**Background**

A land-restoration contractor sows native trees on burnt and logged slopes that are slow and risky to reach on foot. It needs an electric drone that hovers low over the ground and scatters loose tree seed. Its own crews will fly it, and it will order 40 a year. They work from a pickup, far from a workshop. Cost matters as for a middle-priced tool, but a lost aircraft costs more than a dearer part.

**Goals**

- Carry 8 kg of seed, in grains of 0.5 to 6 mm, including chaffy mixes as light as 0.25 kg per litre.
- Sow a strip at least 4 m wide from a height of 2 to 3 m.
- Fly for 0.23 h, just under 14 minutes, while a full load is sown.
- Land under control after any one motor fails.
- Let one person refill it, or take the seed container off for cleaning, without tools.

**Constraints**

- Packed for the road, with propellers on, it fits a space 1.4 m square and 0.9 m high.
- Without seed, but with batteries, it weighs at most 21 kg, so that two people can lift it.
- It runs on the contractor's stock of battery packs: 44.4 V, 11 Ah, 206 x 108 x 51 mm, 2.48 kg, with QS8 plugs.
- A person beside it can cut power to every drive. So can a radio link that doesn't depend on the autopilot.
- It bears gusts, a 3 g landing with a full load, and seed pressing at twice its weight.
- It works outdoors in light rain and dust, from cleared, level ground.
- The maker is a short-run metal and plastics workshop. It can't lay up composites, and 40 a year won't pay for moulds.

---

**What the seed and the site ask for**

Eight kilograms at 0.25 kg per litre is 32 litres, so the hopper is the largest thing on board. It must sit in the middle, or the balance shifts as it empties. I plan for 16.8 kg empty and 24.8 kg at take-off. The aluminium parts add up to more, an estimated 18.7 and 26.7 kg, so I size for the heavier figures. The load cases are 140 N up at each arm's end (full thrust in a gust), 160 N of seed on the funnel, and a 3 g landing.

**Eight rotors on four arms**

Four single rotors would be simplest, but a dead motor takes all the lift from one arm. Eight in a flat ring survive that. With the same 711 mm propellers at 900 mm pitch, though, the ring measures 3.1 m over the tips. Pairs on four arms measure 2.0 m. The lower rotor works in the upper one's wash, and I accept that loss.

The 900 mm pitch leaves 189 mm between neighbouring tips. It also leaves about 28 mm between a lower blade tip and the nearest battery corner.

**Packing into 1.4 metres**

Open, the aircraft is 1.61 m square, so the arms must fold. Folded up, the rotor axes alone would stand at 622 + 436 = 1,058 mm, which is too high. Folded down, the arms would hit the hopper under their roots. So they swing sideways through 120 degrees, one after the other, with the blades parked 35 degrees off their arm. That gives about 1.25 m square.

Each arm root sits between 6 mm jaws on two 8 mm pins, 46 mm apart. One is the hinge. The other is pulled by hand, and also locks the arm when folded. At the pins the load is 140 N x 0.436 m = 61 N m. Shared by two pins over jaws 44 mm apart, this is about 700 N at each jaw, or 14 MPa of shear. The hinge pin also bends between jaw and bush, at about 110 MPa, which its hardened stainless bears easily. The wires run between the pins, with a slack bend inside the body.

The arm is a 34.9 x 0.9 mm tube. Where it leaves its spigot it carries 140 N x 0.383 m = 54 N m, or 67 MPa; 6061-T6 yields at about 240. I estimate its bending frequency at 23 to 27 Hz, below hover speed, still to be tested.

**Packs, hopper and legs under one body**

The body is two 1.9 mm plates, 50 mm apart. Two square-tube rails hang below on 48 mm pillars and carry packs, hopper and legs. Packs on top of the body would take the avionics' place, so one lies outboard on each side. Lips at the tray ends stop a pack from sliding into a lower rotor.

The hopper is 320 x 420 mm. Its upright part holds 28 litres and its slopes about 8, so 36 in all. It slides like a drawer on two angles in acetal guides. A sprung plunger holds it shut, and again 170 mm out, where its 127 mm hatch clears the body for pouring. Pulled 290 mm, and unplugged, it comes off. A hopper fixed to the rails would have to be filled under the belly.

The legs lean out 23 degrees to skids 814 mm apart. At 3 g each leg takes 26.7 x 9.81 x 3 / 4 = 196 N. At the socket's mouth the lever is 0.197 m, so the 22.2 x 1.2 mm tube sees 98 MPa.

**Getting light seed out evenly**

An open pipe would sow a strip as wide as its mouth, so the seed falls on a spinning disc. The 90 mm disc at 1,000 rpm has a rim speed of 4.7 m/s. A fall from 2 m takes 0.64 s, which gives 3 m to each side before air drag.

A butterfly flap meters the flow in a 44 x 50 mm throat. A sliding gate needs tracks, and fine seed would pack into them. Open, the flap leaves two slots of about 18 mm, three times the largest grain. Its rubber lip leaves 0.3 mm along each side, less than the smallest, but about 0.75 mm at its rounded corners, where a few of the finest grains may leak until the lip gets square corners.

Chaffy seed bridges, so a rubber paddle swings 60 degrees each way above the throat. Its shaft runs in sealed bearings behind lip seals.

**Torque in hand**

- Rotors: 30 A at 120 rpm per volt gives 30 x 9.55 / 120 = 2.4 N m peak; the motors are rated at 1.6. With a full hopper I estimate 550 W each at about 2,900 rpm. At 85 % efficiency that is 1.5 N m, a margin too thin for an estimate; torque and heat must be measured.
- Agitator: 3.2 N m at stall gives 40 N at the paddle's tip, 79 mm out. What packed seed needs is a matter for test.
- Gate: the seed's weight balances about the shaft. The servo's 2 N m is there to close on a trapped grain, with 92 N at the lip.
- Disc: 8 kg in 12 minutes is 11 g/s, which needs about 0.002 N m. The gear motor is rated at 0.04.

**Power, and three ways to cut it**

The two packs run in parallel, each through an 80 A fuse. Every motor outlet has its own 40 A fuse and electronic switch. A loop key on the tail, a button on the cover and a separate radio receiver's relay lie in series and hold all the switches on. Opening any one stops every drive without the flight controller. Key and button lie among the rotors, out of safe reach once these turn. So the cut-off radio comes with two senders, and either opens the relay: the pilot has one, and whoever stands beside the aircraft wears the other. The senders aren't in the model yet; their buttons must be covered, because a press in flight drops the aircraft.

One cable feeds the hopper. A clip on the hopper's end leaves it too little slack to reach a rotor.

**Materials and processes for forty a year**

Without composites or moulds, the frame is aluminium. Plates are laser-cut, and tubes are sawn from stock sizes. The hinge blocks are milled, with the pin holes reamed before the jaws are parted, so that they line up. The hopper is 0.76 mm 5052 sheet, bent and riveted. Housings and funnel are printed in ASA, which stands sunlight. Printing asks for flat bases, and for a 2 mm upright land round the throat where the ramps would end in a feather edge.

Motors, propellers, controllers, servos, gear motor, bearings, seals, hatch, plunger, flight controller, radios and sensors are bought. The distribution board and the hopper's control board are made for this aircraft.

**Building and servicing**

The distribution board goes on the bottom plate first, then the four finished arms, the rails with trays and sockets, the walls and the top plate. Avionics, legs and skids follow. The hopper is built apart and slides in after them, before packs and propellers. Fuses and plugs are reached by lifting the avionics tray off its foam gasket. A hand through the hatch reaches the nuts inside the hopper.

**Check against the brief**

- Payload: met for volume if the seed, which heaps under the hatch, is levelled by hand; 36 litres hold 9 kg of the lightest mix. Acorns and large pellets won't pass.
- Strip of 4 m: 6 m without drag, but chaffy seed slows fast. Its throw must be worked out, then tested; under 2 m a side, the disc must turn faster.
- Flight time: two packs hold 977 Wh. Four fifths of that at an estimated mean of 3.4 kW is 0.23 h, with nothing in hand, so it isn't shown; to be tested. If the mean is higher, mass must come off.
- Motor failure: thrust rises with torque, so a pair peaks at 262 / 4 x 2.4 / 1.5 = 105 N. The weak arm and its opposite give about 52 N each, so the other two need 79 N of their 105 to hold 262 N. Lift is enough, but 52 N is one motor's peak, which it bears for only about 10 s. Landing within that time, and control in yaw, are to be tested. If either fails, it needs stronger motors.
- Refilling and removal without tools: met; plunger, hatch and plug work by hand.
- Packed size: met, at 1.25 m square and 0.78 m high against 1.4 and 0.9.
- Empty mass: met by estimate, at 18.7 kg of 21; to be weighed.
- Packs: met; trays and QS8 plugs suit two packs of 206 x 108 x 51 mm. Power cut: met by design. Key and button are for handling; once the rotors turn, only the radio link is safe to use, and the sender worn beside the aircraft opens the same loop. Before release, each of the two senders must be shown to stop every drive.
- Gusts: the arm tube and pins hold; the clamps, hinge blocks and their screws are to be tested.
- Landing: to be tested. The leg tube holds under vertical load, but drift also bends pillars and standoffs, by an estimated 25 N m each. Whether their M5 joints stay shut must be worked out first.
- Seed at twice its weight: 160 N over eight funnel screws is 20 N each, which they hold; the flap, rivets and guides are to be tested.
- Rain and dust: to be tested, once distribution board, servos and disc motor have protection.
- Cost: not shown; the parts must be priced.

Aluminium costs about 1.9 kg over plan and lowers full thrust from 1.7 to 1.6 times the laden weight. Where a permit stops at 25 kg, the load drops to about 6 kg, short of the 8; the buyer has yet to say which limit applies. The disc motor hangs only 42 mm above the ground, so the legs' sag at 3 g needs a sum. The funnel's last ramps are only about 30 degrees steep and may hold back light seed; if so, the funnel needs steeper ones.

design.py (build123d, millimetres) builds the pieces and their assembly, and ends with product, the parts list, where each made piece names the folder of its shop programs. Its other words: bodies: what moves as one, the first standing still; joins: how the copies of a body hold; joints: a tree, each at 0 in the pose drawn; after: joints that move first; holds_by: the pair that keeps a setting, or hand, or load; loose: taken away before the rest moves; stops: copies that meet at the end of a range; cables: drawn only; order: each copy with the way it comes from, and how far; show: about six seconds of the product at work; comes_out: pulls right out; bends: pressed aside as the other moves; yearly: how many are made in a year; spec: the ratings, loads, sizes and flows of such a product; drives: what moves each axis; tools: tool points with their payload; balances: it walks, flies, swims or balances. Part 1 of 4:

FILE: design.py
"""Coaxial eight-rotor seed drone with folding arms and a detachable hopper."""

import math

from build123d import *


def sin(degrees):
    return math.sin(math.radians(degrees))


def cos(degrees):
    return math.cos(math.radians(degrees))


def tan(degrees):
    return math.tan(math.radians(degrees))


def four(x, y):
    return [(x, y), (-x, y), (-x, -y), (x, -y)]


def spun(point, degrees):
    return (point[0] * cos(degrees) - point[1] * sin(degrees), point[0] * sin(degrees) + point[1] * cos(degrees), *point[2:])


UP, DOWN = (Align.CENTER, Align.CENTER, Align.MIN), (Align.CENTER, Align.CENTER, Align.MAX)
FLIP = Rot(180, 0, 0)
CLEAR = {3: 3.4, 4: 4.5, 5: 5.5}  # clearance holes, ISO 273 medium
PITCH = {3: 0.5, 4: 0.7, 5: 0.8}
PILOT = 2.3  # for 2.9 thread-forming screws in plastic
RIVET_HOLE, BIG_RIVET_HOLE = 3.3, 4.1
INSERT_D = 4  # hole for an M3 heat-set insert
CLINCH_D = 4.2  # hole for an M3 self-clinching nut
EDGE = 0.4  # chamfer on ends and mouths
EDGE_BREAK, SKIN_BREAK = 0.3, 0.2  # on cut edges that a hand meets: of centre plates and rails, and of the hopper's skin

# Layout
ROTOR_PITCH, ARM_Z = 900, 622
ARM_ANGLES = (45, 135, 225, 315)
ROTOR_R = ROTOR_PITCH / math.sqrt(2)
BLADE_ANGLES = (45, 22, 150, 141, 35, 130, 40, 155)  # upper and lower rotor of each arm

BODY_HALF, GAP, PLATE_T = 152, 50, 1.9
FLOOR_Z, ROOF_Z = ARM_Z - GAP / 2, ARM_Z + GAP / 2
BELLY_Z, DECK_Z = FLOOR_Z - PLATE_T, ROOF_Z + PLATE_T
WALL_T, WALL_AT, WALL_L, TAB_L, TAB_XS = 2, 148, 210, 20, (-70, 70)
STANDOFF_D, STANDOFF_TAP = 15.875, 13  # as thick as the pillar under it, whose bending from the legs it carries into both plates
PACK_HOLE_Y, PAYLOAD_HOLE, KEY_LEAD_HOLE = 132, (-128, -14), (-128, 14)  # grommets in the belly
GROMMET_HOLE, BOX_GROMMET_HOLE, DRAIN_D, DRAIN_R = 12, 6, 3, 165
SERVICE_A, SERVICE_R = 132, 26  # the opening to fuses and plugs, under the avionics box
BIGHT = [(104, 11), (110, 56), (138, 56), (144, 0)]  # slack for a fold, along and beside the arm's axis

# Fold hinge: x along the arm from the pins
HINGE_R, PIN_Y, PIN_D, FOLD = 200, 23, 8, 120
LUG_R, EYE_R, WEB_T, JAW_T, CLEVIS_TAP = 9, 8.5, 10, 6, 9
CLEVIS_HALF, CLEVIS_BACK = PIN_Y + LUG_R, -LUG_R - WEB_T
CLEVIS_WINDOW, WIRE_EDGE = (30, 28, 5), 1  # every edge that the wires pass is chamfered
CLEVIS_HOLES = [(-14, 24), (-14, -24), (1, 0)]
BUSH_D, BUSH_FLANGE_T = 10, 1
KNUCKLE_H = GAP - 2 * JAW_T - 2 * BUSH_FLANGE_T - 0.2
KNUCKLE_FRONT, KNUCKLE_BORE, SPIGOT_L, SPIGOT_BORE, SPIGOT_DEPTH = 11, 24, 42, 28, 40
PIN_HEAD_D, PIN_HEAD_H = 11, 1.8
HEAD_ROOM, PIN_ROOM = 13.2, 9  # holes in the top and the bottom plate
EAR, EAR_HOLE = (2 * PIN_Y * sin(FOLD), PIN_Y - 2 * PIN_Y * cos(FOLD)), 8.5  # in both plates: the lock pin holds the folded arm here
PAD_PLAY = 0.1  # lets the lock pin in before the open stop bears
ARM_RIVET_X = 38
CLIP_WIRE, CLIP_L = 1.6, 36  # R-clips to DIN 11024 keep the lock pins in
CLIP_HOLE, CLIP_CLEAR, CLIP_TIP = 2, 3.4, 3.5
CLIP_PULL, LOCK_PULL = 28, 66

# Arm and motor pod: x along the arm from the rotor axis
ARM_D, ARM_WALL = 34.925, 0.9  # this wall puts the arms' bending at 23 to 27 Hz, a quarter under the slowest hover
SPIGOT_D = round(ARM_D - 2 * ARM_WALL - 0.25, 1)
POD_R, POD_H = 40, 48
POD_NOSE, POD_NOSE_R, POD_TAIL, POD_TAIL_HALF = 46, 11, -99, 27
MOTOR_PLATE_T, SHELL_T, SPACER_D = 3.04, 1.5, 7.938
SHELL_PLAY = 1  # under the upper plate, so that the bolts' pull goes into the clamps
SEAT_Z = POD_H / 2 + MOTOR_PLATE_T
CLAMP_XS, CLAMP_T, CLAMP_W, CLAMP_CORNER = (-46, -92), 8, 50, 1
CLAMP_BORE, CLAMP_BOLT_Y, CLAMP_SLIT = 35, 21, 2.5
SPRING_PIN_D, SPRING_PIN_L = 3, 10  # ISO 8752; one through each clamp into the tube sets the pod upright
POD_HOLES = [*[(x, y) for x in CLAMP_XS for y in (CLAMP_BOLT_Y, -CLAMP_BOLT_Y)], (POD_NOSE, 0)]
TUBE_END = -40
ARM_L = round(ROTOR_R + TUBE_END - HINGE_R - KNUCKLE_FRONT, 1)
FAIRING_ROWS = [(0, 54, 53.8, 4), (30, 50, 48, 11), (65, 44.5, 42.5, 16), (100, 40.5, 39.8, 18.5), (138, 38.2, 38.2, 19)]  # from the pod: width, height, corner
FAIRING_COLLAR = 12

# Motor and propeller: z from the motor's seat
MOTOR_D, MOTOR_H, BELL_LOW, BELL_HIGH = 76, 36, 7, 26
STATOR_D, STACK, MOTOR_BASE_H = 68, 14, 6
MOTOR_HOLES = [spun((16, 0), a) for a in (45, 135, 225, 315)]  # M4 on a 32 circle
MOTOR_BEARING_ZS = (2, 21)
PHASE_X, PHASE_YS, PHASE_WINDOW = 29, (-3.6, 0, 3.6), (12, 24, 3)  # the window passes the motor's plug
PHASE_PLUG, PHASE_PLUG_AT = (20, 8.4, 14), (-2, 10.5)  # MR60, on the controller's inner face
PROP_D, PROP_PITCH = 711, 234
HUB_D, HUB_H, PROP_PILOT, PROP_CAP_T = 34, 8, 6, 2.28
PROP_HOLES = [(0, 10), (0, -10)]  # M4 on a 20 circle
BLADE_ROWS = [(13, 20, 6, 0), (45, 33, 5.5, 0.4), (90, 54, 5, 0.85), (140, 60, 4.4, 1), (210, 52, 3.6, 1), (280, 38, 2.6, 1), (335, 24, 1.8, 1), (PROP_D / 2, 10, 1.2, 1)]  # radius, chord, thickness and share of the pitch
ESC_HOLES, ESC_FOOT, ESC_T, ESC_REAR = [(0, 29), (0, -29)], 3, 14, -26

# Carrier rails, batteries and landing gear
RAIL_X, RAIL_Z, RAIL_L = 88, 528, 590
RAIL_A, RAIL_WALL, RAIL_R = 19.05, 3.175, 2  # 3/4 x 1/8 inch square tube
RAIL_TOP, PILLAR_Y, PILLAR_D, ACCESS_D = RAIL_Z + RAIL_A, 138, 15.875, 10
PILLAR_L = BELLY_Z - RAIL_TOP
PACK, PACK_Y = (206, 108, 51), 237  # a flat 490 Wh pack of 1.13 litres
STRAP_X, STRAP_W, STRAP_T = 24, 22, 1.2
TRAY_T, TRAY_R, TRAY_SKIRT, TRAY_LIP = 1.52, 1.9, 16, 7
TRAY_RIVET_Y, TRAY_RIVET_DROP, PAD_T = 40, 9.5, 1
STOP_X, STOP_W, STOP_H, STOP_RELIEF = PACK[0] / 2 + 1, 44, 15, 3  # end lips keep a pack out of the lower rotors
TRAY_HALF = RAIL_X + RAIL_A / 2
TRAY_LIP_XS = (42, 74)
PACK_PLUG, PACK_PLUG_SIZE, PACK_POLE, PACK_LEAD_Y = (-134, 108, 574), (26, 12.5, 60), 6.5, 198  # QS8
HOLDER_WALL, HOLDER_L, HOLDER_Y, HOLDER_SCREW_X = 3, 16, 90, 8  # holds the aircraft's half of that plug
LEG_Y, LEG_D, LEG_TILT, LEG_HEADING, TUBE_WALL = 238, 22.225, 23, 50, 1.2
SOCKET_HEAD_D, SOCKET_D, SOCKET_L = 42, 29, 60
SOCKET_BORE, SOCKET_FLOOR, SOCKET_BOLT = 22.35, 20, 44
SOCKET_HOLE_R, SOCKET_TAP = 14, 10.2
SOCKET_HOLES = [spun((way * SOCKET_HOLE_R, 0), hand * (90 - LEG_HEADING)) for way in (1, -1) for hand in (1, -1)]  # one socket serves both hands
SKID_D, SKID_L, SKID_Z = 12.7, 640, 9
TEE_L, TEE_D, TEE_FLOOR, TEE_H, TEE_SEAT = 40, 27.6, 14, 50, 10
LEG_REACH = (RAIL_Z - SKID_Z) / cos(LEG_TILT)
LEG_L = round(LEG_REACH - SOCKET_FLOOR - TEE_FLOOR, 1)
FOOT_X = RAIL_X + LEG_REACH * sin(LEG_TILT) * cos(LEG_HEADING)
SKID_Y = LEG_Y + LEG_REACH * sin(LEG_TILT) * sin(LEG_HEADING)
TEE_LEAN = math.degrees(math.asin(sin(LEG_TILT) * cos(LEG_HEADING)))

# Avionics
COVER_A, COVER_H, COVER_SEAM, COVER_R = 163, 62, 19, 6
COVER_T, BASE_H, BASE_FLOOR, BOSS_H = 2, 27, 3, 5
GASKET_T, GASKET_LAND, BASE_LIFT, BASE_WASHER_D = 1.5, 2.5, 1, 8  # foam round the service opening, which the tray squeezes down to four washers
WIRE_WINDOW, WIRE_WINDOW_Y, MAST_LEAD_XS, MAST_LEAD_Z = (52, 16, 5), 38, (44, 57), 11
LID_PLAY, LID_RIB_AT, LID_RIB_H = 0.4, 24, 10
BASE_A = COVER_A - 2 * (COVER_T + LID_PLAY)
BASE_HOLES = four(69, 69)
COVER_SCREW_Y, COVER_SCREW_Z = -35, 23
WINDOW, WINDOW_Z, BUTTON_HOLE, AERIAL_Z, AERIAL_HOLE = (32, 22), 41, 22.4, 34, 6.7
FC, FC_HOLES, DAMPER_H, RADIO, RADIO_X = (84, 44, 20), four(34, 27), 8, (22, 40, 12), 66
MAST_AT, MAST_D, MAST_WALL, MAST_L = (212, -70), 7.938, 1.2, 80
MAST_SOCKET_H, MAST_SOCKET_D, MAST_DEPTH, BRACKET_T = 28, 15, 12, 3.04
MAST_TOP = DECK_Z + BRACKET_T + 2 * (MAST_SOCKET_H - MAST_DEPTH) + MAST_L
BRACKET_W, BRACKET_HOLES = 46, [(140, -58), (140, -82), (118, -70)]
RANGER_AT, RANGER = (182, MAST_AT[1]), (16, 42, 17)
RANGER_SCREW_Y, RANGER_WINDOW = 17, (12, 25, 5)  # it looks down through the bracket
RANGER_HOLES = [(RANGER_AT[0], RANGER_AT[1] + y) for y in (RANGER_SCREW_Y, -RANGER_SCREW_Y)]
KEY_X, KEY_BOX, KEY_SCREW_Y, KEY_FOOT_Y = -170, (32, 46, 78), 16, 17
COLLAR_PLAY, COLLAR_W = 0.4, 6  # the top plate steadies the key housing
PDB_A, PDB_CORNER, PDB_T, PDB_POST, PDB_HOLES = 140, 8, 2.0, 8, four(62, 62)  # its edges face the arms
PDB_Z = FLOOR_Z + PDB_POST
OUTLET_X, OUTLET_Y, OUTLET_PITCH = 60, 11, 7.2  # XT60 poles
FUSE_PITCH, FUSE_BLADE, LUG_T, SPRING_WASHER_T = 30, 0.8, 1.2, 1.2  # MIDI bolt-on fuse
PACK_TERMINALS, TERMINAL_H, TERMINAL_PITCH = [(36, 60), (60, 36), (36, 60 - FUSE_PITCH)], 8.5, 4.435  # of each pack: plus, minus and plus behind its fuse
TERMINALS = [spun(at, a) for a in (0, 180) for at in PACK_TERMINALS]
SUPPLY_PLUGS, FEED_PLUG = [(22, -20), (22, -3), (30, -3)], (30, -20)  # 5 V A, 5 V B and 5 V for the cut-off receiver; the payload's feed
LOOP_PLUGS = [(-11, 24), (0, 24), (11, 24)]  # loop key, stop button and cut-off receiver
SENSOR_Y = 104

# Hopper
HOPPER_X, HOPPER_Y = 160, 210
HOPPER_TOP, KNEE_Z, FUNNEL_Z, SHEET_END_Z = 517.5, 305, 229, 214
END_SLOPE, FACE_SLOPE = 40, 50  # from the upright
SKIN_T, SKIN_R, SEAM_W, SKIRT_H = 0.76, 0.8, 16, 16
WALL_H, FACE_HALF = HOPPER_TOP - 2.5 - KNEE_Z, HOPPER_X - 1
SKIRT_RIVET_Z, HANGER_RIVET_XS = HOPPER_TOP - 9, (-128, -50, 50, 128)
HATCH_AT, HATCH_D, HATCH_CUTOUT, HATCH_BORE = (70, 35), 168, 140, 127  # a 5 inch screw-out deck plate, through which seed is poured
HATCH_FLANGE, HATCH_THREAD, HATCH_PITCH, HATCH_DEPTH = 4, 132, 4, 10
HATCH_HOLES = [spun((77.5, 0), 30 + 60 * k) for k in range(6)]
FILLER_AT, FILLER_D, RING_H, CAP_H = (128, -95), 59, 23, 26  # the port for a seed hose, and the grip by which the hopper is drawn out
FILLER_THREAD, FILLER_PITCH, FILLER_BORE, NECK_H, CAP_DEPTH = 48, 2, 42, 43, 18
NECK, NECK_Z, NECK_TOP = (92, 76), 158, 165
FUNNEL_T, FUNNEL_RIM, RAMP_Z, THROAT_LAND = 2.5, 1, 180, 2  # the ramps end on an upright land round the throat
THROAT, NECK_HOLES = (44, 50), four(40, 32)  # for loose seed of 0.5 to 6 mm: the open flap leaves two slots of 18
LEVEL_Z, LEVEL_SENSOR_SIZE = 186, (30, 16, 5)

# Drawer: the hopper hangs by two angles in slotted guides under the rails, and is drawn out along x to be filled or taken off
GUIDE_L, GUIDE_W, GUIDE_T, GUIDE_Y = 300, 25.4, 9.525, 171  # GUIDE_Y: its inner edge
GUIDE_BOLT_Y, GUIDE_SINK_D, GUIDE_SINK = 6.5, 8, 4.6
SLOT_W, SLOT_ROOF, SLOT_PLAY, FLARE, FLARE_L = 2.5, 2.3, 0.6, 1, 5
HANGER_L, HANGER_A, HANGER_WALL, HANGER_LEAD = 280, 25.4, 1.6, 3
HANGER_Y, HANGER_TOP = HOPPER_Y + SKIN_T + HANGER_WALL, RAIL_Z - SLOT_ROOF - SLOT_W + HANGER_WALL
SLOT_FLOOR = HANGER_Y - HANGER_A - SLOT_PLAY - GUIDE_Y
DRAWER_STOP = (HANGER_L / 2 + SPRING_PIN_D / 2, 20.5)
LATCH_X, LATCH_Y, LATCH_BLOCK, LATCH_SCREW_X, LATCH_HOLE = 132, 33, (25.4, 42, 14.287), 7, 6.4
PLUNGER_D, PLUNGER_PITCH, PLUNGER_THREAD, PLUNGER_PIN, PLUNGER_TRAVEL, PLUNGER_HEX = 10, 1, 17, 5, 5, 6
FILL_PULL, FULL_PULL = 170, (GUIDE_L + HANGER_L) / 2  # the plunger catches shut, and where the hatch stands clear of the body

# Dispenser and agitator
DISPENSER_H, POST_L, DISC_PLATE_T = 18, 40, 2.28
POSTS, POST_EAR, DISC_PLATE_R = four(40, 50), 10, 22  # 16 clear of the vanes
GATE_Z, DISPENSER_Z = NECK_Z - DISPENSER_H / 2, NECK_Z - DISPENSER_H
DISC_SEAT_Z = DISPENSER_Z - POST_L - DISC_PLATE_T
DISC_D, DISC_T, VANE_H = 90, 2.4, 10
DISC_LOW, DISC_HUB_D, DISC_SCREW_Z = 7, 18, 15
GEAR_OFF, GEAR_HOLES = 7, [spun((15.5, 0), a) for a in (30, 150, 210, 330)]
GATE_D, GATE_JOURNAL_D, GATE_BUSH_D = 6.35, 5.96, 8
GATE_FLAT, GATE_SCREW_Y, STEEL_T = 1, 14, 1.52
FLAP, LIP_T, LIP_PLAY = (28, 44), 1.5, 0.3  # the rubber lip stands 8 beyond the steel, and folds over a seed in the nip
GATE_FRONT, GATE_SHOULDER, GATE_COUPLER = -NECK[1] / 2 - 5, NECK[1] / 2 - 5.5, NECK[1] / 2 + 1.6
GATE_GROOVE, GATE_GROOVE_D = -NECK[1] / 2 - BUSH_FLANGE_T - 0.4, 5  # an E-clip keeps the front bush in, the coupler the rear one
SERVO_HOLES = [(x, y) for x in (14.65, -34.85) for y in (5, -5)]  # standard servo ears, 49.5 x 10
SERVO_EAR, SERVO_COLLAR, COUPLER_L, COUPLER_DEPTH, COUPLER_SCREW = 2.5, 11.6, 20, 12, 6
SERVO_BACK = COUPLER_L + 0.3 + SERVO_COLLAR  # from the coupler's mouth to the ears' far side
AGITATOR_Z, AGITATOR_D, BEARING_BORE, AGITATOR_FLAT, AGITATOR_SCREW_Y = 256, 7.938, 8, 2.8, 20  # bright bar as sold, bonded into its bearings
AGITATOR_TIP_D, AGITATOR_TIP_FLAT, AGITATOR_CONE, AGITATOR_COUPLER_BORE = 6.3, 2.4, 3, 6.35  # cones lead the seals on, and the set screw's flat passes under their lips
BEARING_D, BEARING_W, BEARING_SEAT, SEAL_D = 22, 7, 22.04, 16  # 608-2RS bearing, 8 x 16 x 7 seal
BARREL_D, BARREL_L, SEAL_AT = 30, 27, 12
FOOT, FOOT_T, FOOT_HOLES = (50, 52), 3, four(19.5, 19)
PADDLE_W, PADDLE_R, PADDLE_H, PADDLE_T = 60, 79, 26, 3
PADDLE_SCREW_R, PADDLE_SCREW_Y = 60, 18
STIR_T, STIR_R, STIR_BEND = 2.28, 2.3, 9

# Control box
BOX_AT, BOX, BOX_T, BOX_LID_HOLES, BOX_FEET = (-145, 390), (110, 94, 28), 2, four(49, 41), [(47, 0), (-47, 0)]
CONTROL, CONTROL_CORNER, CONTROL_T, CONTROL_Z, CONTROL_HOLES = (98, 58), 2, 1.6, 10.4, four(45, 25)  # its board
CONTROL_PLUG_XS, CONTROL_PLUG_Y, BOX_CABLE_Z = (-24, -8, 8, 24), 21, 15
CONTROL_PLUG_ENDS = (16.6, 9.25, 9.25, 8.25)  # from a header's pins to where its lead starts: agitator, gate, disc and level sensor
CONTROL_PEG = 4.32  # from the pins of a Micro-Fit 3.0 header to its peg
CLIP_RISE, BOX_GROMMET_WALL = 3, 1.5
P_CLIP_D, P_CLIP_W, P_CLIP_T, P_CLIP_BEND, P_CLIP_HOLE, P_CLIP_SCREW, P_CLIP_END = 5, 10, 1.2, 1, 4.4, 10.5, 15.5
LEAD_RUN, LEAD_CLIP_SHARE = ((-32, 452), (-105, 469)), 0.3  # the payload lead on the hopper's end, from (y, z) to (y, z); its clip leaves too little slack to reach a rotor
CLIPPED_RUNS = [  # cables on the hopper's end: from (y, z), to (y, z), what lies on the slope there, and the clips' places along the run
    ((-100, 280), (140, 248), 0, (0.15, 0.85)), ((-118, 280), (-78, 250), 0, (0.5,)), ((-134, 280), (-102, 250), 0, (0.7,)), ((-150, 280), (-124, 250), 0, (0.3,)),
    ((-25, 212), (45, 197), FUNNEL_T, (0.6,)), ((-66, 211), (-46, 194), FUNNEL_T, (0.45,))]


def hopper_x(z):
    return HOPPER_X - (KNEE_Z - z) * tan(END_SLOPE)


def hopper_y(z):
    return HOPPER_Y - (KNEE_Z - z) * tan(FACE_SLOPE)


BEARING_Y = hopper_y(AGITATOR_Z) + BARREL_L
AGITATOR_FRONT, AGITATOR_COUPLER = -BEARING_Y - AGITATOR_CONE - 1, BEARING_Y + AGITATOR_CONE + 1.5


# Sketch and sheet helpers
def outline(corners):
    """A face from corners (x, y) or (x, y, radius)."""
    face = Face(Wire.make_polygon([c[:2] for c in corners]))
    for x, y, radius in (c for c in corners if len(c) > 2):
        face = face.fillet_2d(radius, [face.vertices().sort_by_distance((x, y, 0))[0]])
    return face


def half_section(points):
    return Face(Wire.make_polygon([(r, 0, z) for r, z in points]))


def tapped(d, depth):
    """The room of a blind thread that runs down from z = 0, with its drilled end."""
    core, bottom = (d - PITCH[d]) / 2, depth + 3 * PITCH[d]
    return Solid.revolve(half_section([(0, 0), (d / 2, 0), (d / 2, -depth), (core, -depth), (core, -bottom), (0, -bottom - core * tan(20))]), 360, Axis.Z)


def facing(origin, z_dir, x_dir=None):
    return Plane(origin=origin, x_dir=x_dir, z_dir=z_dir).location


def setback(angle, thickness, radius):
    return (radius + thickness) * tan(angle / 2)


def flange_place(a, b, angle, thickness, radius):
    """A flange on the edge a to b: its x runs from b to a, its y away from the bend."""
    lift = thickness + radius if angle > 0 else -radius
    return facing((*b, lift), (0, 0, 1), (a[0] - b[0], a[1] - b[1], 0)) * Rot(angle, 0, 0) * Pos(0, 0, -lift)


def folded(panel, thickness, radius, place=Location()):
    """The solids of a bent sheet. A panel is (corners, flanges), a flange (a, b, angle, panel)."""
    corners, flanges = panel
    solids = [place * Solid.extrude(outline(corners), (0, 0, thickness))]
    for a, b, angle, flange in flanges:
        lift, length = thickness + radius if angle > 0 else -radius, math.dist(a, b)
        edge = Face(Wire.make_polygon([(0, 0, 0), (length, 0, 0), (length, 0, thickness), (0, 0, thickness)]))
        bend = Solid.revolve(edge, abs(angle), Axis((0, 0, lift), (math.copysign(1, angle), 0, 0)))
        solids += [place * flange_place(a, b, 0, thickness, radius) * bend, *folded(flange, thickness, radius, place * flange_place(a, b, angle, thickness, radius))]
    return solids


def plain_flange(a, b, angle, width):
    length = math.dist(a, b)
    return a, b, angle, ([(0, 0), (length, 0), (length, width, 2), (0, width, 2)], [])


def seen_from(place, others):
    return [place.inverse() * other for other in others]


# Places of the main groups
ARMS = [Pos(0, 0, ARM_Z) * Rot(0, 0, a) for a in ARM_ANGLES]
HINGES = [arm * Pos(HINGE_R, 0, 0) for arm in ARMS]
PODS = [arm * Pos(ROTOR_R, 0, 0) for arm in ARMS]
SEATS = [pod * side * Pos(0, 0, SEAT_Z) for pod in PODS for side in (Rot(), FLIP)]
ROTORS = [seat * Rot(0, 0, (BLADE_ANGLES[k] - ARM_ANGLES[k // 2]) * (-1) ** k) for k, seat in enumerate(SEATS)]
PROPS = [rotor * Pos(0, 0, MOTOR_H + HUB_H / 2) * (FLIP if k % 2 else Rot()) for k, rotor in enumerate(ROTORS)]
SENSES = (1, -1, -1, 1, 1, -1, -1, 1)  # 1: anticlockwise from above
LEG_SIGNS = four(1, 1)
SOCKET_FACES = [Pos(sx * RAIL_X, sy * LEG_Y, RAIL_Z) * Rot(0, 0, math.degrees(math.atan2(sy * sin(LEG_HEADING), sx * cos(LEG_HEADING)))) for sx, sy in LEG_SIGNS]
SOCKETS = [face * Rot(0, -LEG_TILT, 0) for face in SOCKET_FACES]
TEES = [facing((sx * FOOT_X, sy * SKID_Y, SKID_Z), (0, sy * (LEG_Y - SKID_Y), RAIL_Z - SKID_Z), (sx, 0, 0)) for sx, sy in LEG_SIGNS]
SKIDS = [Pos(TEES[k].position * 0.5 + TEES[k + 1].position * 0.5) * Location((0, 0, 0), TEES[k].orientation) for k in (0, 2)]
SIDES = [Rot(), Rot(0, 0, 180)]
TRAYS = [side * Pos(0, PACK_Y, RAIL_TOP) for side in SIDES]
COVER = Pos(0, 0, DECK_Z) * Rot(0, 0, 45)
COVER_SCREWS = [COVER * Rot(0, 0, a) * facing((COVER_A / 2, COVER_SCREW_Y, COVER_SCREW_Z), (1, 0, 0)) for a in (0, 90, 180, 270)]
AERIALS = [COVER * facing((-COVER_A / 2, 0, AERIAL_Z), (-1, 0, 0), (0, 0, 1)), COVER * facing((-55, COVER_A / 2, AERIAL_Z), (0, 1, 0), (0, 0, 1))]
DISPLAY = COVER * facing((0, COVER_T - COVER_A / 2, WINDOW_Z), (0, -1, 0), (1, 0, 0))
PDB = Pos(0, 0, PDB_Z) * Rot(0, 0, 45)
PDB_TOP = PDB * Pos(0, 0, PDB_T)
OUTLETS = [PDB_TOP * Rot(0, 0, a) * Pos(OUTLET_X, y, 0) for a in (0, 90, 180, 270) for y in (OUTLET_Y, -OUTLET_Y)]
TERMINAL_TOPS = [Pos(*spun(at, 45), PDB_Z + PDB_T + TERMINAL_H) for at in TERMINALS]
FUSES = [TERMINAL_TOPS[3 * k] * side * Rot(0, 0, -45) * Pos(FUSE_PITCH / 2, 0, 0) for k, side in enumerate(SIDES)]
LUGS = [TERMINAL_TOPS[3 * k + pole] * side * Rot(0, 0, -90) * Pos(0, 0, under) for k, side in enumerate(SIDES) for pole, under in enumerate((FUSE_BLADE, 0))]
LEAD_HOLES = [*[(lug.position.X, math.copysign(PACK_HOLE_Y, lug.position.Y)) for lug in LUGS], PAYLOAD_HOLE, KEY_LEAD_HOLE, (KEY_X, 0)]
HOLDERS = [Pos(PACK_PLUG[0], way * HOLDER_Y, BELLY_Z) for way in (1, -1)]
TERMINAL_WASHERS = [top * Pos(0, 0, under) for top, under in zip(TERMINAL_TOPS, 2 * (FUSE_BLADE + LUG_T, LUG_T, FUSE_BLADE))]
BASE_GROMMETS = [COVER * facing((x, -BASE_A / 2, MAST_LEAD_Z), (0, -1, 0)) for x in MAST_LEAD_XS]
GUIDES = [side * Pos(0, GUIDE_Y, RAIL_Z) for side in SIDES]
HANGERS = [side * Pos(0, HANGER_Y, HANGER_TOP) * FLIP for side in SIDES]
LATCH = GUIDES[1] * Pos(-LATCH_X, 0, 0)
HATCH = Pos(*HATCH_AT, HOPPER_TOP)
FACES = [side * facing((0, -HOPPER_Y, KNEE_Z), (0, 1, 0), (-1, 0, 0)) for side in SIDES]
ENDS = [side * facing((HOPPER_X, 0, KNEE_Z), (-1, 0, 0), (0, -1, 0)) for side in SIDES]
TOP = Pos(0, 0, HOPPER_TOP) * FLIP
BARRELS = [side * facing((0, -hopper_y(AGITATOR_Z), AGITATOR_Z), (0, -1, 0), (1, 0, 0)) for side in SIDES]
ON_SLOPE = Rot(FACE_SLOPE, 0, 0)
CONTROL_BOX = facing((-HOPPER_X, *BOX_AT), (-1, 0, 0), (0, -1, 0))
CONTROL_BOARD = CONTROL_BOX * Pos(0, 0, CONTROL_Z)
CONTROL_PLUGS = [CONTROL_BOARD * Pos(0, CONTROL_PLUG_Y, CONTROL_T), *[CONTROL_BOARD * Pos(x, -CONTROL_PLUG_Y, CONTROL_T) * Rot(0, 0, 180) for x in CONTROL_PLUG_XS]]
GATE = facing((0, 0, GATE_Z), (0, 1, 0), (0, 0, 1))  # shafts lie along their z, the flat toward x
AGITATOR = facing((0, 0, AGITATOR_Z), (0, 1, 0), (0, 0, 1))
GATE_SERVO = facing((0, GATE_COUPLER + SERVO_BACK, GATE_Z), (0, -1, 0), (1, 0, 0))
AGITATOR_SERVO = facing((0, AGITATOR_COUPLER + SERVO_BACK, AGITATOR_Z), (0, -1, 0), (0, 0, 1))
COUPLERS = [AGITATOR * Pos(0, 0, AGITATOR_COUPLER) * Rot(0, 0, 90), GATE * Pos(0, 0, GATE_COUPLER)]
DISC_MOTOR = Pos(0, 0, DISC_SEAT_Z)
STIRRER = Pos(0, 0, AGITATOR_Z + AGITATOR_FLAT)
PADDLE = facing((STIR_BEND + STIR_R, 0, AGITATOR_Z - PADDLE_SCREW_R), (-1, 0, 0), (0, 1, 0))


def on_face(x, z, out=0):
    return facing((x, -hopper_y(z), z), (0, -cos(FACE_SLOPE), -sin(FACE_SLOPE)), (1, 0, 0)) * Pos(0, 0, out)


def on_end(y, z, out=0):
    return facing((hopper_x(z), y, z), (cos(END_SLOPE), 0, -sin(END_SLOPE)), (0, 1, 0)) * Pos(0, 0, out)


def slope_point(y, z, out=CLIP_RISE):
    return (SIDES[1] * on_end(-y, z, out)).position


# Places of the fasteners: z points out of the work
SEAM_RIVETS = [side * place for side in SIDES for way in (1, -1) for place in (
    *[facing((way * (HOPPER_X - 9), -HOPPER_Y, z), (0, -1, 0)) for z in (322, 405, 488)], *[on_face(way * (hopper_x(z) - 10), z) for z in (285, 245)])]
SKIRT_RIVETS = [side * facing((HOPPER_X + SKIN_T, y, SKIRT_RIVET_Z), (1, 0, 0)) for side in SIDES for y in (-150, 0, 150)]
HANGER_RIVETS = [side * facing((x, HANGER_Y, SKIRT_RIVET_Z), (0, 1, 0)) for side in SIDES for x in HANGER_RIVET_XS]
HATCH_RIVETS = [HATCH * Pos(x, y, HATCH_FLANGE) for x, y in HATCH_HOLES]
LEAD_ENDS = [Vector(-HOPPER_X, y, z) for y, z in LEAD_RUN]
LEAD_WAY = LEAD_ENDS[1] - LEAD_ENDS[0]
LEAD_CLIP = facing(LEAD_ENDS[0] + LEAD_WAY * LEAD_CLIP_SHARE, (-1, 0, 0), LEAD_WAY) * Rot(0, 0, 90)
LEAD_RIVET = LEAD_CLIP * Pos(P_CLIP_SCREW, 0, 2 * P_CLIP_T + 0.2)
FUNNEL_SCREWS = [side * place for side in SIDES for way in (1, -1) for place in (on_face(way * 55, 221.5, FUNNEL_T), on_end(way * 70, 221.5, FUNNEL_T))]
HOUSING_SCREWS = [barrel * ON_SLOPE * Pos(x, y, FOOT_T) for barrel in BARRELS for x, y in FOOT_HOLES]
BOX_SCREWS = [CONTROL_BOX * Pos(x, y, BOX_T) for x, y in BOX_FEET]
TRAY_RIVETS = [tray * side * facing((TRAY_HALF + TRAY_T, y, -TRAY_RIVET_DROP), (1, 0, 0)) for tray in TRAYS for side in SIDES for y in (TRAY_RIVET_Y, -TRAY_RIVET_Y)]
ARM_RIVETS = [hinge * facing((ARM_RIVET_X, way * ARM_D / 2, 0), (0, way, 0)) for hinge in HINGES for way in (1, -1)]
CLEVIS_SCREWS = [hinge * side * Pos(x, y, GAP / 2 + PLATE_T) for side in (FLIP, Rot()) for hinge in HINGES for x, y in CLEVIS_HOLES]
POD_BOLTS = [pod * Pos(x, y, SEAT_Z) for pod in PODS for x, y in POD_HOLES]
MOTOR_SCREWS = [seat * Pos(x, y, -MOTOR_PLATE_T) * FLIP for seat in SEATS for x, y in MOTOR_HOLES]
ESC_SCREWS = [seat * Pos(x, y, -MOTOR_PLATE_T - ESC_FOOT) * FLIP for seat in SEATS for x, y in ESC_HOLES]
PROP_SCREWS = [rotor * Pos(x, y, MOTOR_H + HUB_H + PROP_CAP_T) for rotor in ROTORS for x, y in PROP_HOLES]
PILLARS = four(RAIL_X, PILLAR_Y)
RAIL_BOLTS = [Pos(x, y, RAIL_Z) * FLIP for x, y in PILLARS]
HOLDER_SCREWS = [holder * Pos(x, 0, PLATE_T) for holder in HOLDERS for x in (HOLDER_SCREW_X, -HOLDER_SCREW_X)]
SOCKET_SCREWS = [Pos(sx * RAIL_X, sy * LEG_Y + way * SOCKET_HOLE_R, RAIL_Z + RAIL_WALL) for sx, sy in LEG_SIGNS for way in (1, -1)]
LEG_BOLTS = [socket * facing((0, SOCKET_D / 2, -SOCKET_BOLT), (0, 1, 0)) for socket in SOCKETS]
SKID_BOLTS = [tee * facing((0, way * TEE_SEAT, 0), (0, way, 0)) for tee, (sx, sy) in zip(TEES, LEG_SIGNS) for way in [-sx * sy]]
GUIDE_BOLTS = [guide * Pos(x, GUIDE_BOLT_Y, GUIDE_SINK - GUIDE_T) * FLIP for guide in GUIDES for x in (RAIL_X, -RAIL_X)]
LATCH_SCREWS = [LATCH * Pos(x, GUIDE_BOLT_Y, GUIDE_SINK - GUIDE_T) * FLIP for x in (LATCH_SCREW_X, -LATCH_SCREW_X)]
SERVO_WASHERS = [servo * Pos(x, y, 0) * FLIP for servo in (AGITATOR_SERVO, GATE_SERVO) for x, y in SERVO_HOLES]
PADDLE_SCREWS = [PADDLE * Pos(x, 0, PADDLE_T + STEEL_T) for x in (PADDLE_SCREW_Y, -PADDLE_SCREW_Y)]
LEVEL_SENSOR = SIDES[1] * on_end(0, LEVEL_Z, FUNNEL_T)


def nuts(screws, grip):
    return [screw * Pos(0, 0, -grip) * FLIP for screw in screws]


# Centre body
def body_corners(margin):
    root = BODY_HALF * math.sqrt(2) - CLEVIS_HALF
    lean, tip = FOLD - 90, 2 * PIN_Y + LUG_R
    ear = [(LUG_R, -LUG_R * tan(45 - lean / 2), 3), spun((tip, -LUG_R, LUG_R - 1), lean), spun((tip, LUG_R, LUG_R - 1), lean), (-LUG_R * tan(lean / 2), LUG_R, 3)]
    lobe = [(root, -CLEVIS_HALF, 3), (HINGE_R + LUG_R, -CLEVIS_HALF, LUG_R), *[(HINGE_R + x, PIN_Y + y, radius) for x, y, radius in ear], (root, CLEVIS_HALF, 3)]
    corners = [spun(c, a) for a in ARM_ANGLES for c in lobe]
    end, half = KEY_X - KEY_BOX[0] / 2 - margin, KEY_BOX[1] / 2 + margin
    return corners[:2 * len(lobe)] + [(-BODY_HALF, half, 3), (end, half, 4 + margin), (end, -half, 4 + margin), (-BODY_HALF, -half, 3)] + corners[2 * len(lobe):]


def centre_plate(margin, pin_hole):
    """What both plates share: a tail with that margin round the key housing, ears and hinge holes, wall slots and standoff holes."""
    with BuildSketch() as sketch:
        add(outline(body_corners(margin)))
        with PolarLocations(HINGE_R, 4, ARM_ANGLES[0]):
            with Locations(EAR):
                Circle(EAR_HOLE / 2, mode=Mode.SUBTRACT)
            with Locations((0, PIN_Y), (0, -PIN_Y)):
                Circle(pin_hole / 2, mode=Mode.SUBTRACT)
            with Locations(*CLEVIS_HOLES):
                Circle(CLEAR[4] / 2, mode=Mode.SUBTRACT)
        with PolarLocations(WALL_AT, 4):
            with Locations(*[(0, y) for y in TAB_XS]):
                Rectangle(WALL_T + 0.3, TAB_L + 0.5, mode=Mode.SUBTRACT)
        with Locations(*PILLARS):
            Circle(CLEAR[5] / 2, mode=Mode.SUBTRACT)
    return sketch.sketch


def make_bottom_plate():
    with BuildPart() as plate:
        with BuildSketch():
            add(centre_plate(0, PIN_ROOM))
            with Locations(*[spun(at, 45) for at in PDB_HOLES], (KEY_X, KEY_FOOT_Y), (KEY_X, -KEY_FOOT_Y), *[(screw.position.X, screw.position.Y) for screw in HOLDER_SCREWS]):
                Circle(CLEAR[3] / 2, mode=Mode.SUBTRACT)
            with Locations(*LEAD_HOLES):
                Circle(GROMMET_HOLE / 2, mode=Mode.SUBTRACT)
            with PolarLocations(DRAIN_R, 4, ARM_ANGLES[0]):
                Circle(DRAIN_D / 2, mode=Mode.SUBTRACT)
        extrude(amount=PLATE_T)
    return plate.part


DECK_NUTS = [*[spun(at, 45) for at in BASE_HOLES], *BRACKET_HOLES]


def make_top_plate():
    with BuildPart() as plate:
        with BuildSketch():
            add(centre_plate(COLLAR_PLAY + COLLAR_W, HEAD_ROOM))
            with Locations(*DECK_NUTS):
                Circle(CLINCH_D / 2, mode=Mode.SUBTRACT)
            with Locations((KEY_X, 0)):
                RectangleRounded(KEY_BOX[0] + 2 * COLLAR_PLAY, KEY_BOX[1] + 2 * COLLAR_PLAY, 4 + COLLAR_PLAY, mode=Mode.SUBTRACT)
            RectangleRounded(SERVICE_A, SERVICE_A, SERVICE_R, rotation=45, mode=Mode.SUBTRACT)
        extrude(amount=PLATE_T)
    return plate.part


def make_side_wall():
    with BuildPart() as wall:
        with BuildSketch():
            Rectangle(WALL_L, GAP - 0.3)
            with Locations(*[(x, 0) for x in TAB_XS]):
                Rectangle(TAB_L, GAP + 2 * PLATE_T - 0.3)
        extrude(amount=WALL_T)
    return wall.part


def sleeve_profile(d, length, edge=EDGE):
    return [(d / 2 - edge, 0), (d / 2, edge), (d / 2, length - edge), (d / 2 - edge, length)]


def make_standoff():
    with BuildPart() as standoff:
        revolve(half_section([(0, 0), *sleeve_profile(STANDOFF_D, GAP), (0, GAP)]), Axis.Z)
        with Locations(Pos(0, 0, GAP), FLIP):
            add(tapped(5, STANDOFF_TAP), mode=Mode.SUBTRACT)
    return standoff.part


def make_pillar():
    with BuildPart() as pillar:
        revolve(half_section([(0, 0), *sleeve_profile(PILLAR_D, PILLAR_L), (0, PILLAR_L)]), Axis.Z)
        Hole(CLEAR[5] / 2)
    return pillar.part


# Fold hinge
def clevis_outline():
    return outline([(CLEVIS_BACK, -CLEVIS_HALF, 2), (LUG_R, -CLEVIS_HALF, LUG_R), (LUG_R, CLEVIS_HALF, LUG_R), (CLEVIS_BACK, CLEVIS_HALF, 2)])


def make_clevis():
    with BuildPart() as clevis:
        extrude(clevis_outline(), GAP / 2, both=True)
        Box(2 * LUG_R, 3 * CLEVIS_HALF, GAP - 2 * JAW_T, mode=Mode.SUBTRACT)
        with BuildSketch(Plane.YZ):
            RectangleRounded(*CLEVIS_WINDOW)
        extrude(amount=CLEVIS_BACK, mode=Mode.SUBTRACT)
        chamfer([edge for face in clevis.faces().filter_by(Axis.X) for mouth in face.inner_wires() for edge in mouth.edges()], WIRE_EDGE)
        for side in (Rot(), FLIP):
            with Locations(side * Pos(0, 0, GAP / 2)):
                with Locations((0, PIN_Y), (0, -PIN_Y)):
                    CounterSinkHole(PIN_D / 2, PIN_D / 2 + EDGE, GAP / 2, 90)
                with Locations(*CLEVIS_HOLES):
                    add(tapped(4, CLEVIS_TAP), mode=Mode.SUBTRACT)
    return clevis.part


def knuckle_outline():
    """Round about the hinge pin; the pad beside the lock stops it open, the heel folded."""
    pad, turn = LUG_R - PAD_PLAY, 180 - FOLD
    heel = [(x, PIN_Y + (LUG_R - x * cos(turn)) / sin(turn)) for x in (KNUCKLE_FRONT, KNUCKLE_FRONT - 4)]
    with BuildSketch() as sketch:
        with BuildLine():
            back = CenterArc((0, PIN_Y), EYE_R, turn, FOLD)
            Polyline(back @ 1, (-EYE_R, -14), (-pad, -18), (-pad, -CLEVIS_HALF + 5), (-pad + 5, -CLEVIS_HALF), (KNUCKLE_FRONT - 6, -CLEVIS_HALF), (KNUCKLE_FRONT, -CLEVIS_HALF + 6), *heel, back @ 0)
        make_face()
    return sketch.face()


def make_knuckle():
    nose = KNUCKLE_FRONT + SPIGOT_L
    with BuildPart() as knuckle:
        extrude(knuckle_outline(), KNUCKLE_H / 2, both=True)
        with BuildSketch(Plane.YZ.offset(KNUCKLE_FRONT)):
            Circle(SPIGOT_D / 2)
        extrude(amount=SPIGOT_L)
        chamfer(knuckle.faces().sort_by(Axis.X)[-1].edges(), EDGE)
        with Locations(Plane.YZ.offset(nose)):
            CounterBoreHole(KNUCKLE_BORE / 2, SPIGOT_BORE / 2, SPIGOT_DEPTH)
        with Locations(facing((-EYE_R, 0, 0), (-1, 0, 0))):
            CounterSinkHole(KNUCKLE_BORE / 2, KNUCKLE_BORE / 2 + WIRE_EDGE, EYE_R, 90)
        for side in (1, -1):
            for y, d in ((PIN_Y, BUSH_D), (-PIN_Y, PIN_D)):
                with Locations(facing((0, y, side * KNUCKLE_H / 2), (0, 0, side))):
                    CounterSinkHole(d / 2, d / 2 + EDGE, KNUCKLE_H / 2, 90)
        with Locations(facing((ARM_RIVET_X, 0, 0), (0, 1, 0))):
            Hole(BIG_RIVET_HOLE / 2)
    return knuckle.part


PIN_FIT, LOCK_FIT, CLIP_GROOVE_D, CLIP_GROOVE_W = PIN_D - 0.04, PIN_D - 0.1, 6, 0.8
PIN_GROOVE, LOCK_CLIP_Z = -GAP - PLATE_T - 0.5, -GAP - PLATE_T - CLIP_CLEAR  # both clips lie under the bottom plate
PIN_END = PIN_GROOVE - 3.3
HINGE_PIN_PROFILE = [(PIN_FIT / 2 - 0.6, PIN_END), (PIN_FIT / 2, PIN_END + 0.6), (PIN_FIT / 2, 0), (PIN_HEAD_D / 2, 0), (PIN_HEAD_D / 2, PIN_HEAD_H)]
LOCK_PIN_PROFILE = [(LOCK_FIT / 2 - 0.6, LOCK_CLIP_Z - CLIP_TIP), (LOCK_FIT / 2, LOCK_CLIP_Z - CLIP_TIP + 1.2), (LOCK_FIT / 2, 0), (PIN_HEAD_D / 2, 0), (PIN_HEAD_D / 2, 8), (7.5, 10), (7.5, 13)]


def solid_section(profile):
    return half_section([(0, profile[0][1]), *profile, (0, profile[-1][1])])


def make_hinge_pin():
    with BuildPart() as pin:
        revolve(solid_section(HINGE_PIN_PROFILE), Axis.Z)
        with Locations((0, 0, PIN_GROOVE)):  # for an E-clip to DIN 6799
            Cylinder(PIN_D, CLIP_GROOVE_W, align=DOWN, mode=Mode.SUBTRACT)
            Cylinder(CLIP_GROOVE_D / 2, CLIP_GROOVE_W, align=DOWN)
    return pin.part


def make_fold_lock_pin():
    with BuildPart() as pin:
        revolve(solid_section(LOCK_PIN_PROFILE), Axis.Z)
        with Locations(facing((0, 0, LOCK_CLIP_Z), (1, 0, 0))):
            Hole(CLIP_HOLE / 2)
    return pin.part


# Arm and pod
def tube(d, wall):
    return Face(Wire.make_circle(d / 2), [Wire.make_circle(d / 2 - wall)])


def make_arm_tube():
    with BuildPart() as arm:
        extrude(tube(ARM_D, ARM_WALL), ARM_L)
        with Locations(facing((0, 0, ARM_RIVET_X - KNUCKLE_FRONT), (0, 1, 0))):
            Hole(BIG_RIVET_HOLE / 2)
        with Locations(*[facing((-ARM_D / 2, 0, ARM_L - TUBE_END + x), (-1, 0, 0)) for x in CLAMP_XS]):
            Hole(SPRING_PIN_D / 2, 2 * ARM_WALL)
    return arm.part


def fairing_sections(less):
    return [Plane.XY.offset(z) * RectangleRounded(h - 2 * less, w - 2 * less, r - less, mode=Mode.PRIVATE).face() for z, w, h, r in FAIRING_ROWS]


def make_arm_fairing():
    outside, inside, length = fairing_sections(0), fairing_sections(SHELL_T + 0.05), FAIRING_ROWS[-1][0]
    with BuildPart() as fairing:
        loft(outside)
        loft(inside, mode=Mode.SUBTRACT)
        revolve(half_section([(ARM_D / 2 + 1.3, length - FAIRING_COLLAR - 2), (ARM_D / 2 + 1.3, length), (0, length), (0, length - FAIRING_COLLAR - 2)]), Axis.Z)
        Hole(ARM_D / 2 + 0.2)
    return fairing.part


def pod_outline(less=0):
    """Round about the motor, drawn out to the nose and tapering to the arm."""
    radius, nose, half = POD_R - less, POD_NOSE_R - less, POD_TAIL_HALF - less
    front = math.degrees(math.acos((radius - nose) / POD_NOSE))
    rear = math.degrees(math.atan2(half, POD_TAIL) - math.acos(radius / math.hypot(half, POD_TAIL)))
    with BuildSketch() as sketch:
        with BuildLine():
            tip = CenterArc((POD_NOSE, 0), nose, -front, 2 * front)
            left, right = CenterArc((0, 0), radius, front, rear - front), CenterArc((0, 0), radius, -rear, rear - front)
            Line(tip @ 1, left @ 0)
            Polyline(left @ 1, (POD_TAIL, half), (POD_TAIL, -half), right @ 0)
            Line(right @ 1, tip @ 0)
        make_face()
    return sketch.face()


def make_motor_plate():
    face = pod_outline()
    with BuildPart() as plate:
        with BuildSketch():
            add(face)
            Circle(8, mode=Mode.SUBTRACT)
            with Locations(*MOTOR_HOLES):
                Circle(CLEAR[4] / 2, mode=Mode.SUBTRACT)
            with Locations(*POD_HOLES):
                Circle(CLEAR[3] / 2, mode=Mode.SUBTRACT)
            with Locations(*ESC_HOLES):
                Circle(3 / 2, mode=Mode.SUBTRACT)
            with Locations((PHASE_X, 0)):
                RectangleRounded(*PHASE_WINDOW, mode=Mode.SUBTRACT)
            with Locations((-23, 0)):
                RectangleRounded(14, 16, 4, mode=Mode.SUBTRACT)  # cooling air
        extrude(amount=MOTOR_PLATE_T)
    return plate.part


def make_pod_shell():
    outside, inside, height = pod_outline(), pod_outline(SHELL_T), POD_H - SHELL_PLAY
    with BuildPart() as shell:
        with BuildSketch():
            add(outside)
            add(inside, mode=Mode.SUBTRACT)
            with Locations((POD_NOSE + 5, 0)):
                Rectangle(10, 2 * SHELL_T)
            with Locations((POD_NOSE, 0)):
                Circle(SPACER_D / 2 + 0.2 + SHELL_T)
                Circle(SPACER_D / 2 + 0.2, mode=Mode.SUBTRACT)
        extrude(amount=height)
        for z in (13, 24, 35):
            with Locations((0, 0, z)):
                with Locations(*[Rot(0, 0, way * a) * Pos(POD_R, 0, 0) for a in (38, 62, 86, 110) for way in (1, -1)]):
                    Box(12, 12, 2.4, mode=Mode.SUBTRACT)
    return shell.part


def make_tube_clamp():
    """A slit collar between the motor plates; the pod bolts draw it shut."""
    with BuildPart() as clamp:
        with BuildSketch():
            RectangleRounded(CLAMP_W, POD_H, CLAMP_CORNER)
            Circle(CLAMP_BORE / 2, mode=Mode.SUBTRACT)
        extrude(amount=CLAMP_T / 2, both=True)
        chamfer([face.inner_wires()[0].edge() for face in clamp.faces().filter_by(Axis.Z)], EDGE)
        Box(CLAMP_W, CLAMP_SLIT, CLAMP_T, align=(Align.MIN, Align.CENTER, Align.CENTER), mode=Mode.SUBTRACT)
        with Locations(facing((0, POD_H / 2, 0), (0, 1, 0))):
            Hole(SPRING_PIN_D / 2, SPRING_PIN_L)
        with Locations(*[facing((x, POD_H / 2, 0), (0, 1, 0)) for x in (CLAMP_BOLT_Y, -CLAMP_BOLT_Y)]):
            Hole(CLEAR[3] / 2)
    return clamp.part


def make_pod_spacer():
    with BuildPart() as spacer:
        revolve(half_section([(0, 0), *sleeve_profile(SPACER_D, POD_H), (0, POD_H)]), Axis.Z)
        Hole(CLEAR[3] / 2)
    return spacer.part


def make_propeller_cap():
    with BuildPart() as cap:
        with BuildSketch():
            Circle(HUB_D / 2 - 1)
            with Locations(*PROP_HOLES):
                Circle(CLEAR[4] / 2, mode=Mode.SUBTRACT)
        extrude(amount=PROP_CAP_T)
    return cap.part


# Rails, trays and landing gear
RAIL_HOLES = [  # y, d in the top wall, d in the bottom wall
    *[(way * y, d, d) for way in (1, -1) for y, d in ((PILLAR_Y, CLEAR[5]), (GUIDE_Y + GUIDE_BOLT_Y, CLEAR[4]))],
    *[(way * LEG_Y + step, ACCESS_D, CLEAR[5]) for way in (1, -1) for step in (SOCKET_HOLE_R, -SOCKET_HOLE_R)]]
RAIL_RIVET_YS = [way * PACK_Y + step for way in (1, -1) for step in (TRAY_RIVET_Y, -TRAY_RIVET_Y)]
RAIL_RIVET_Z = RAIL_A - TRAY_RIVET_DROP


def make_carrier_rail():
    with BuildPart() as rail:
        with BuildSketch(Plane.XZ):
            with Locations((0, RAIL_A / 2)):
                RectangleRounded(RAIL_A, RAIL_A, RAIL_R)
                Rectangle(RAIL_A - 2 * RAIL_WALL, RAIL_A - 2 * RAIL_WALL, mode=Mode.SUBTRACT)
        extrude(amount=RAIL_L / 2, both=True)
        for y, above, below in RAIL_HOLES:
            for z, d in ((RAIL_A, above), (0, below)):
                with Locations((0, y, z)):
                    Cylinder(d / 2, 2 * RAIL_WALL, mode=Mode.SUBTRACT)
        with Locations(*[facing((RAIL_A / 2, y, RAIL_RIVET_Z), (1, 0, 0)) for y in RAIL_RIVET_YS]):
            Hole(RIVET_HOLE / 2, RAIL_WALL)
    return rail.part


GUIDE_HOLES = [(way * x, GUIDE_BOLT_Y) for way in (1, -1) for x in (RAIL_X, LATCH_X - LATCH_SCREW_X, LATCH_X + LATCH_SCREW_X)]  # one guide serves both sides

GUIDE_PIN_HOLES = [(way * DRAWER_STOP[0], DRAWER_STOP[1]) for way in (1, -1)]


def make_hopper_guide():
    """Drawn from its inner top edge. The slot's mouths flare."""
    end, straight, half = GUIDE_L / 2, GUIDE_L / 2 - FLARE_L, SLOT_W / 2
    with BuildPart() as guide:
        Box(GUIDE_L, GUIDE_W, GUIDE_T, align=(Align.CENTER, Align.MIN, Align.MAX))
        with BuildSketch(Plane.XZ.offset(-SLOT_FLOOR)):
            with Locations((0, -SLOT_ROOF - half)):
                mouth = [(straight, -half), (end, -half - FLARE), (end, half + FLARE), (straight, half)]
                Polygon(*mouth, *[spun(corner, 180) for corner in mouth], align=None)
        extrude(amount=-GUIDE_W, mode=Mode.SUBTRACT)
        with Locations(*[Pos(x, y, -GUIDE_T) * FLIP for x, y in GUIDE_HOLES]):
            CounterBoreHole(CLEAR[4] / 2, GUIDE_SINK_D / 2, GUIDE_SINK)
        with Locations(*GUIDE_PIN_HOLES):
            Hole(SPRING_PIN_D / 2)
    return guide.part


def make_latch_block():
    with BuildPart() as block:
        Box(*LATCH_BLOCK, align=(Align.CENTER, Align.MIN, Align.MIN))
        with Locations((0, LATCH_Y)):
            Hole(PLUNGER_D / 2)
        with Locations((LATCH_SCREW_X, GUIDE_BOLT_Y), (-LATCH_SCREW_X, GUIDE_BOLT_Y)):
            Hole(4 / 2)
    return block.part


def make_plug_holder():
    """Hangs under the belly; the plug is bonded into its window."""
    width, height, drop = *PACK_PLUG_SIZE[:2], BELLY_Z - PACK_PLUG[2]
    half, low = width / 2 + HOLDER_WALL, -drop - height / 2 - HOLDER_WALL
    with BuildPart() as holder:
        with BuildSketch(Plane.XZ):
            add(outline([(half, 0), (-half, 0), (-half, low, HOLDER_WALL), (half, low, HOLDER_WALL)]))
            with Locations((0, -drop)):
                add(keyed(width + 0.3, height + 0.3), mode=Mode.SUBTRACT)
        extrude(amount=HOLDER_L / 2, both=True)
        with Locations((HOLDER_SCREW_X, 0), (-HOLDER_SCREW_X, 0)):
            Hole(PILOT / 2, 10)
    return holder.part


KEY_WAYS = [(x, LEG_Y - PACK_Y + step) for x in (RAIL_X, -RAIL_X) for step in (SOCKET_HOLE_R, -SOCKET_HOLE_R)]  # a hex key reaches the socket screws


def tray_panel():
    """Each end has two skirts bent down on the rail, and between them a tongue that is bent up."""
    x, y, (near, far) = TRAY_HALF - TRAY_R, PACK[1] / 2, TRAY_LIP_XS
    tongue, side, notch = STOP_X - TRAY_R, STOP_W / 2, STOP_W / 2 + STOP_RELIEF
    quarter = [(tongue, side), (x - 2, side), (x - 2, notch), (x, notch), (x, y)]
    half = [*[(a, -b) for a, b in quarter[::-1]], *quarter, (far, y), (near, y), (-near, y), (-far, y)]
    edges = [((tongue, -side), (tongue, side), 90, STOP_H), ((x, -y), (x, -notch), -90, TRAY_SKIRT - TRAY_R), ((x, notch), (x, y), -90, TRAY_SKIRT - TRAY_R),
             ((far, y), (near, y), 90, TRAY_LIP), ((-near, y), (-far, y), 90, TRAY_LIP)]
    return half + [spun(c, 180) for c in half], [plain_flange(spun(a, turn), spun(b, turn), angle, width) for group in (edges[:1], edges[1:3], edges[3:]) for turn in (0, 180) for a, b, angle, width in group]


def make_battery_tray():
    sheet = folded(tray_panel(), TRAY_T, TRAY_R)
    with BuildPart() as tray:
        add(sheet)
        with BuildSketch():
            with Locations((58, 0), (-58, 0)):
                RectangleRounded(34, 60, 8)
            with Locations(*KEY_WAYS):
                Circle(3.5)
        extrude(amount=TRAY_T, mode=Mode.SUBTRACT)
        with Locations(*seen_from(TRAYS[0], TRAY_RIVETS[:4])):
            Hole(RIVET_HOLE / 2, 2 * TRAY_T)
    return tray.part


def make_battery_pad():
    with BuildPart() as pad:
        with BuildSketch():
            RectangleRounded(PACK[0] - 4, PACK[1] - 2, 4)
            with Locations(*KEY_WAYS):
                Circle(2.75, mode=Mode.SUBTRACT)
        extrude(amount=PAD_T)
    return pad.part


SOCKET_RISE = SOCKET_HEAD_D / 2 * tan(LEG_TILT) + 0.5
SOCKET_PROFILE = [(SOCKET_D / 2 - 0.5, -SOCKET_L), (SOCKET_D / 2, 0.5 - SOCKET_L), (SOCKET_D / 2, -22), (SOCKET_HEAD_D / 2, -11), (SOCKET_HEAD_D / 2, SOCKET_RISE)]
SOCKET_INSIDE = [(SOCKET_BORE / 2 + 0.5, -SOCKET_L), (SOCKET_BORE / 2, 0.5 - SOCKET_L), (SOCKET_BORE / 2, -SOCKET_FLOOR)]


def make_leg_socket():
    seat = Rot(0, LEG_TILT, 0)
    with BuildPart() as socket:
        revolve(half_section([*SOCKET_PROFILE, (0, SOCKET_RISE), (0, -SOCKET_FLOOR), *SOCKET_INSIDE[::-1]]), Axis.Z)
        split(bisect_by=Plane(seat), keep=Keep.BOTTOM)
        with Locations(*[seat * Pos(x, y, 0) for x, y in SOCKET_HOLES]):
            add(tapped(5, SOCKET_TAP), mode=Mode.SUBTRACT)
        with Locations(facing((0, 0, -SOCKET_BOLT), (0, 1, 0))):
            Hole(CLEAR[4] / 2)
    return socket.part


def make_leg():
    with BuildPart() as leg:
        extrude(tube(LEG_D, TUBE_WALL), -LEG_L)
        with Locations(facing((0, 0, SOCKET_FLOOR - SOCKET_BOLT), (0, 1, 0))):
            Hole(CLEAR[4] / 2)
    return leg.part


def make_skid_tee():
    with BuildPart() as tee:
        Cylinder(SKID_Z, TEE_L, rotation=(0, 90, 0))
        with Locations(Rot(0, -TEE_LEAN, 0)):
            add(Solid.revolve(half_section([(0, 0), (SKID_Z - 0.5, 0), (TEE_D / 2, TEE_FLOOR - 2), (TEE_D / 2, TEE_H - 3), (TEE_D / 2 - 1, TEE_H), (0, TEE_H)]), 360, Axis.Z))
        Cylinder(4.5, 2 * TEE_SEAT, rotation=(90, 0, 0))  # seats for the cross bolt
        with Locations(Rot(0, -TEE_LEAN, 0) * Pos(0, 0, TEE_FLOOR)):
            Cylinder(LEG_D / 2 + 0.2, TEE_H, align=UP, mode=Mode.SUBTRACT)
        Cylinder(SKID_D / 2 + 0.2, TEE_L, rotation=(0, 90, 0), mode=Mode.SUBTRACT)
        for way in (1, -1):
            with Locations(facing((0, way * TEE_SEAT, 0), (0, way, 0))):
                Cylinder(4.5, 5, align=UP, mode=Mode.SUBTRACT)
                Hole(CLEAR[3] / 2, TEE_SEAT)
    return tee.part


def make_skid():
    with BuildPart() as skid:
        extrude(Plane.YZ * tube(SKID_D, TUBE_WALL), SKID_L / 2, both=True)
        with Locations(*[facing((x, 0, 0), (0, 1, 0)) for x in (FOOT_X, -FOOT_X)]):
            Hole(CLEAR[3] / 2)
    return skid.part


# Avionics
def make_deck_gasket():
    with BuildPart() as gasket:
        with BuildSketch():
            RectangleRounded(BASE_A, BASE_A, COVER_R - COVER_T)
            RectangleRounded(SERVICE_A + 2 * GASKET_LAND, SERVICE_A + 2 * GASKET_LAND, SERVICE_R + GASKET_LAND, mode=Mode.SUBTRACT)
            with Locations(*BASE_HOLES):
                Circle(BASE_WASHER_D / 2, mode=Mode.SUBTRACT)
        extrude(amount=GASKET_T)
    return gasket.part
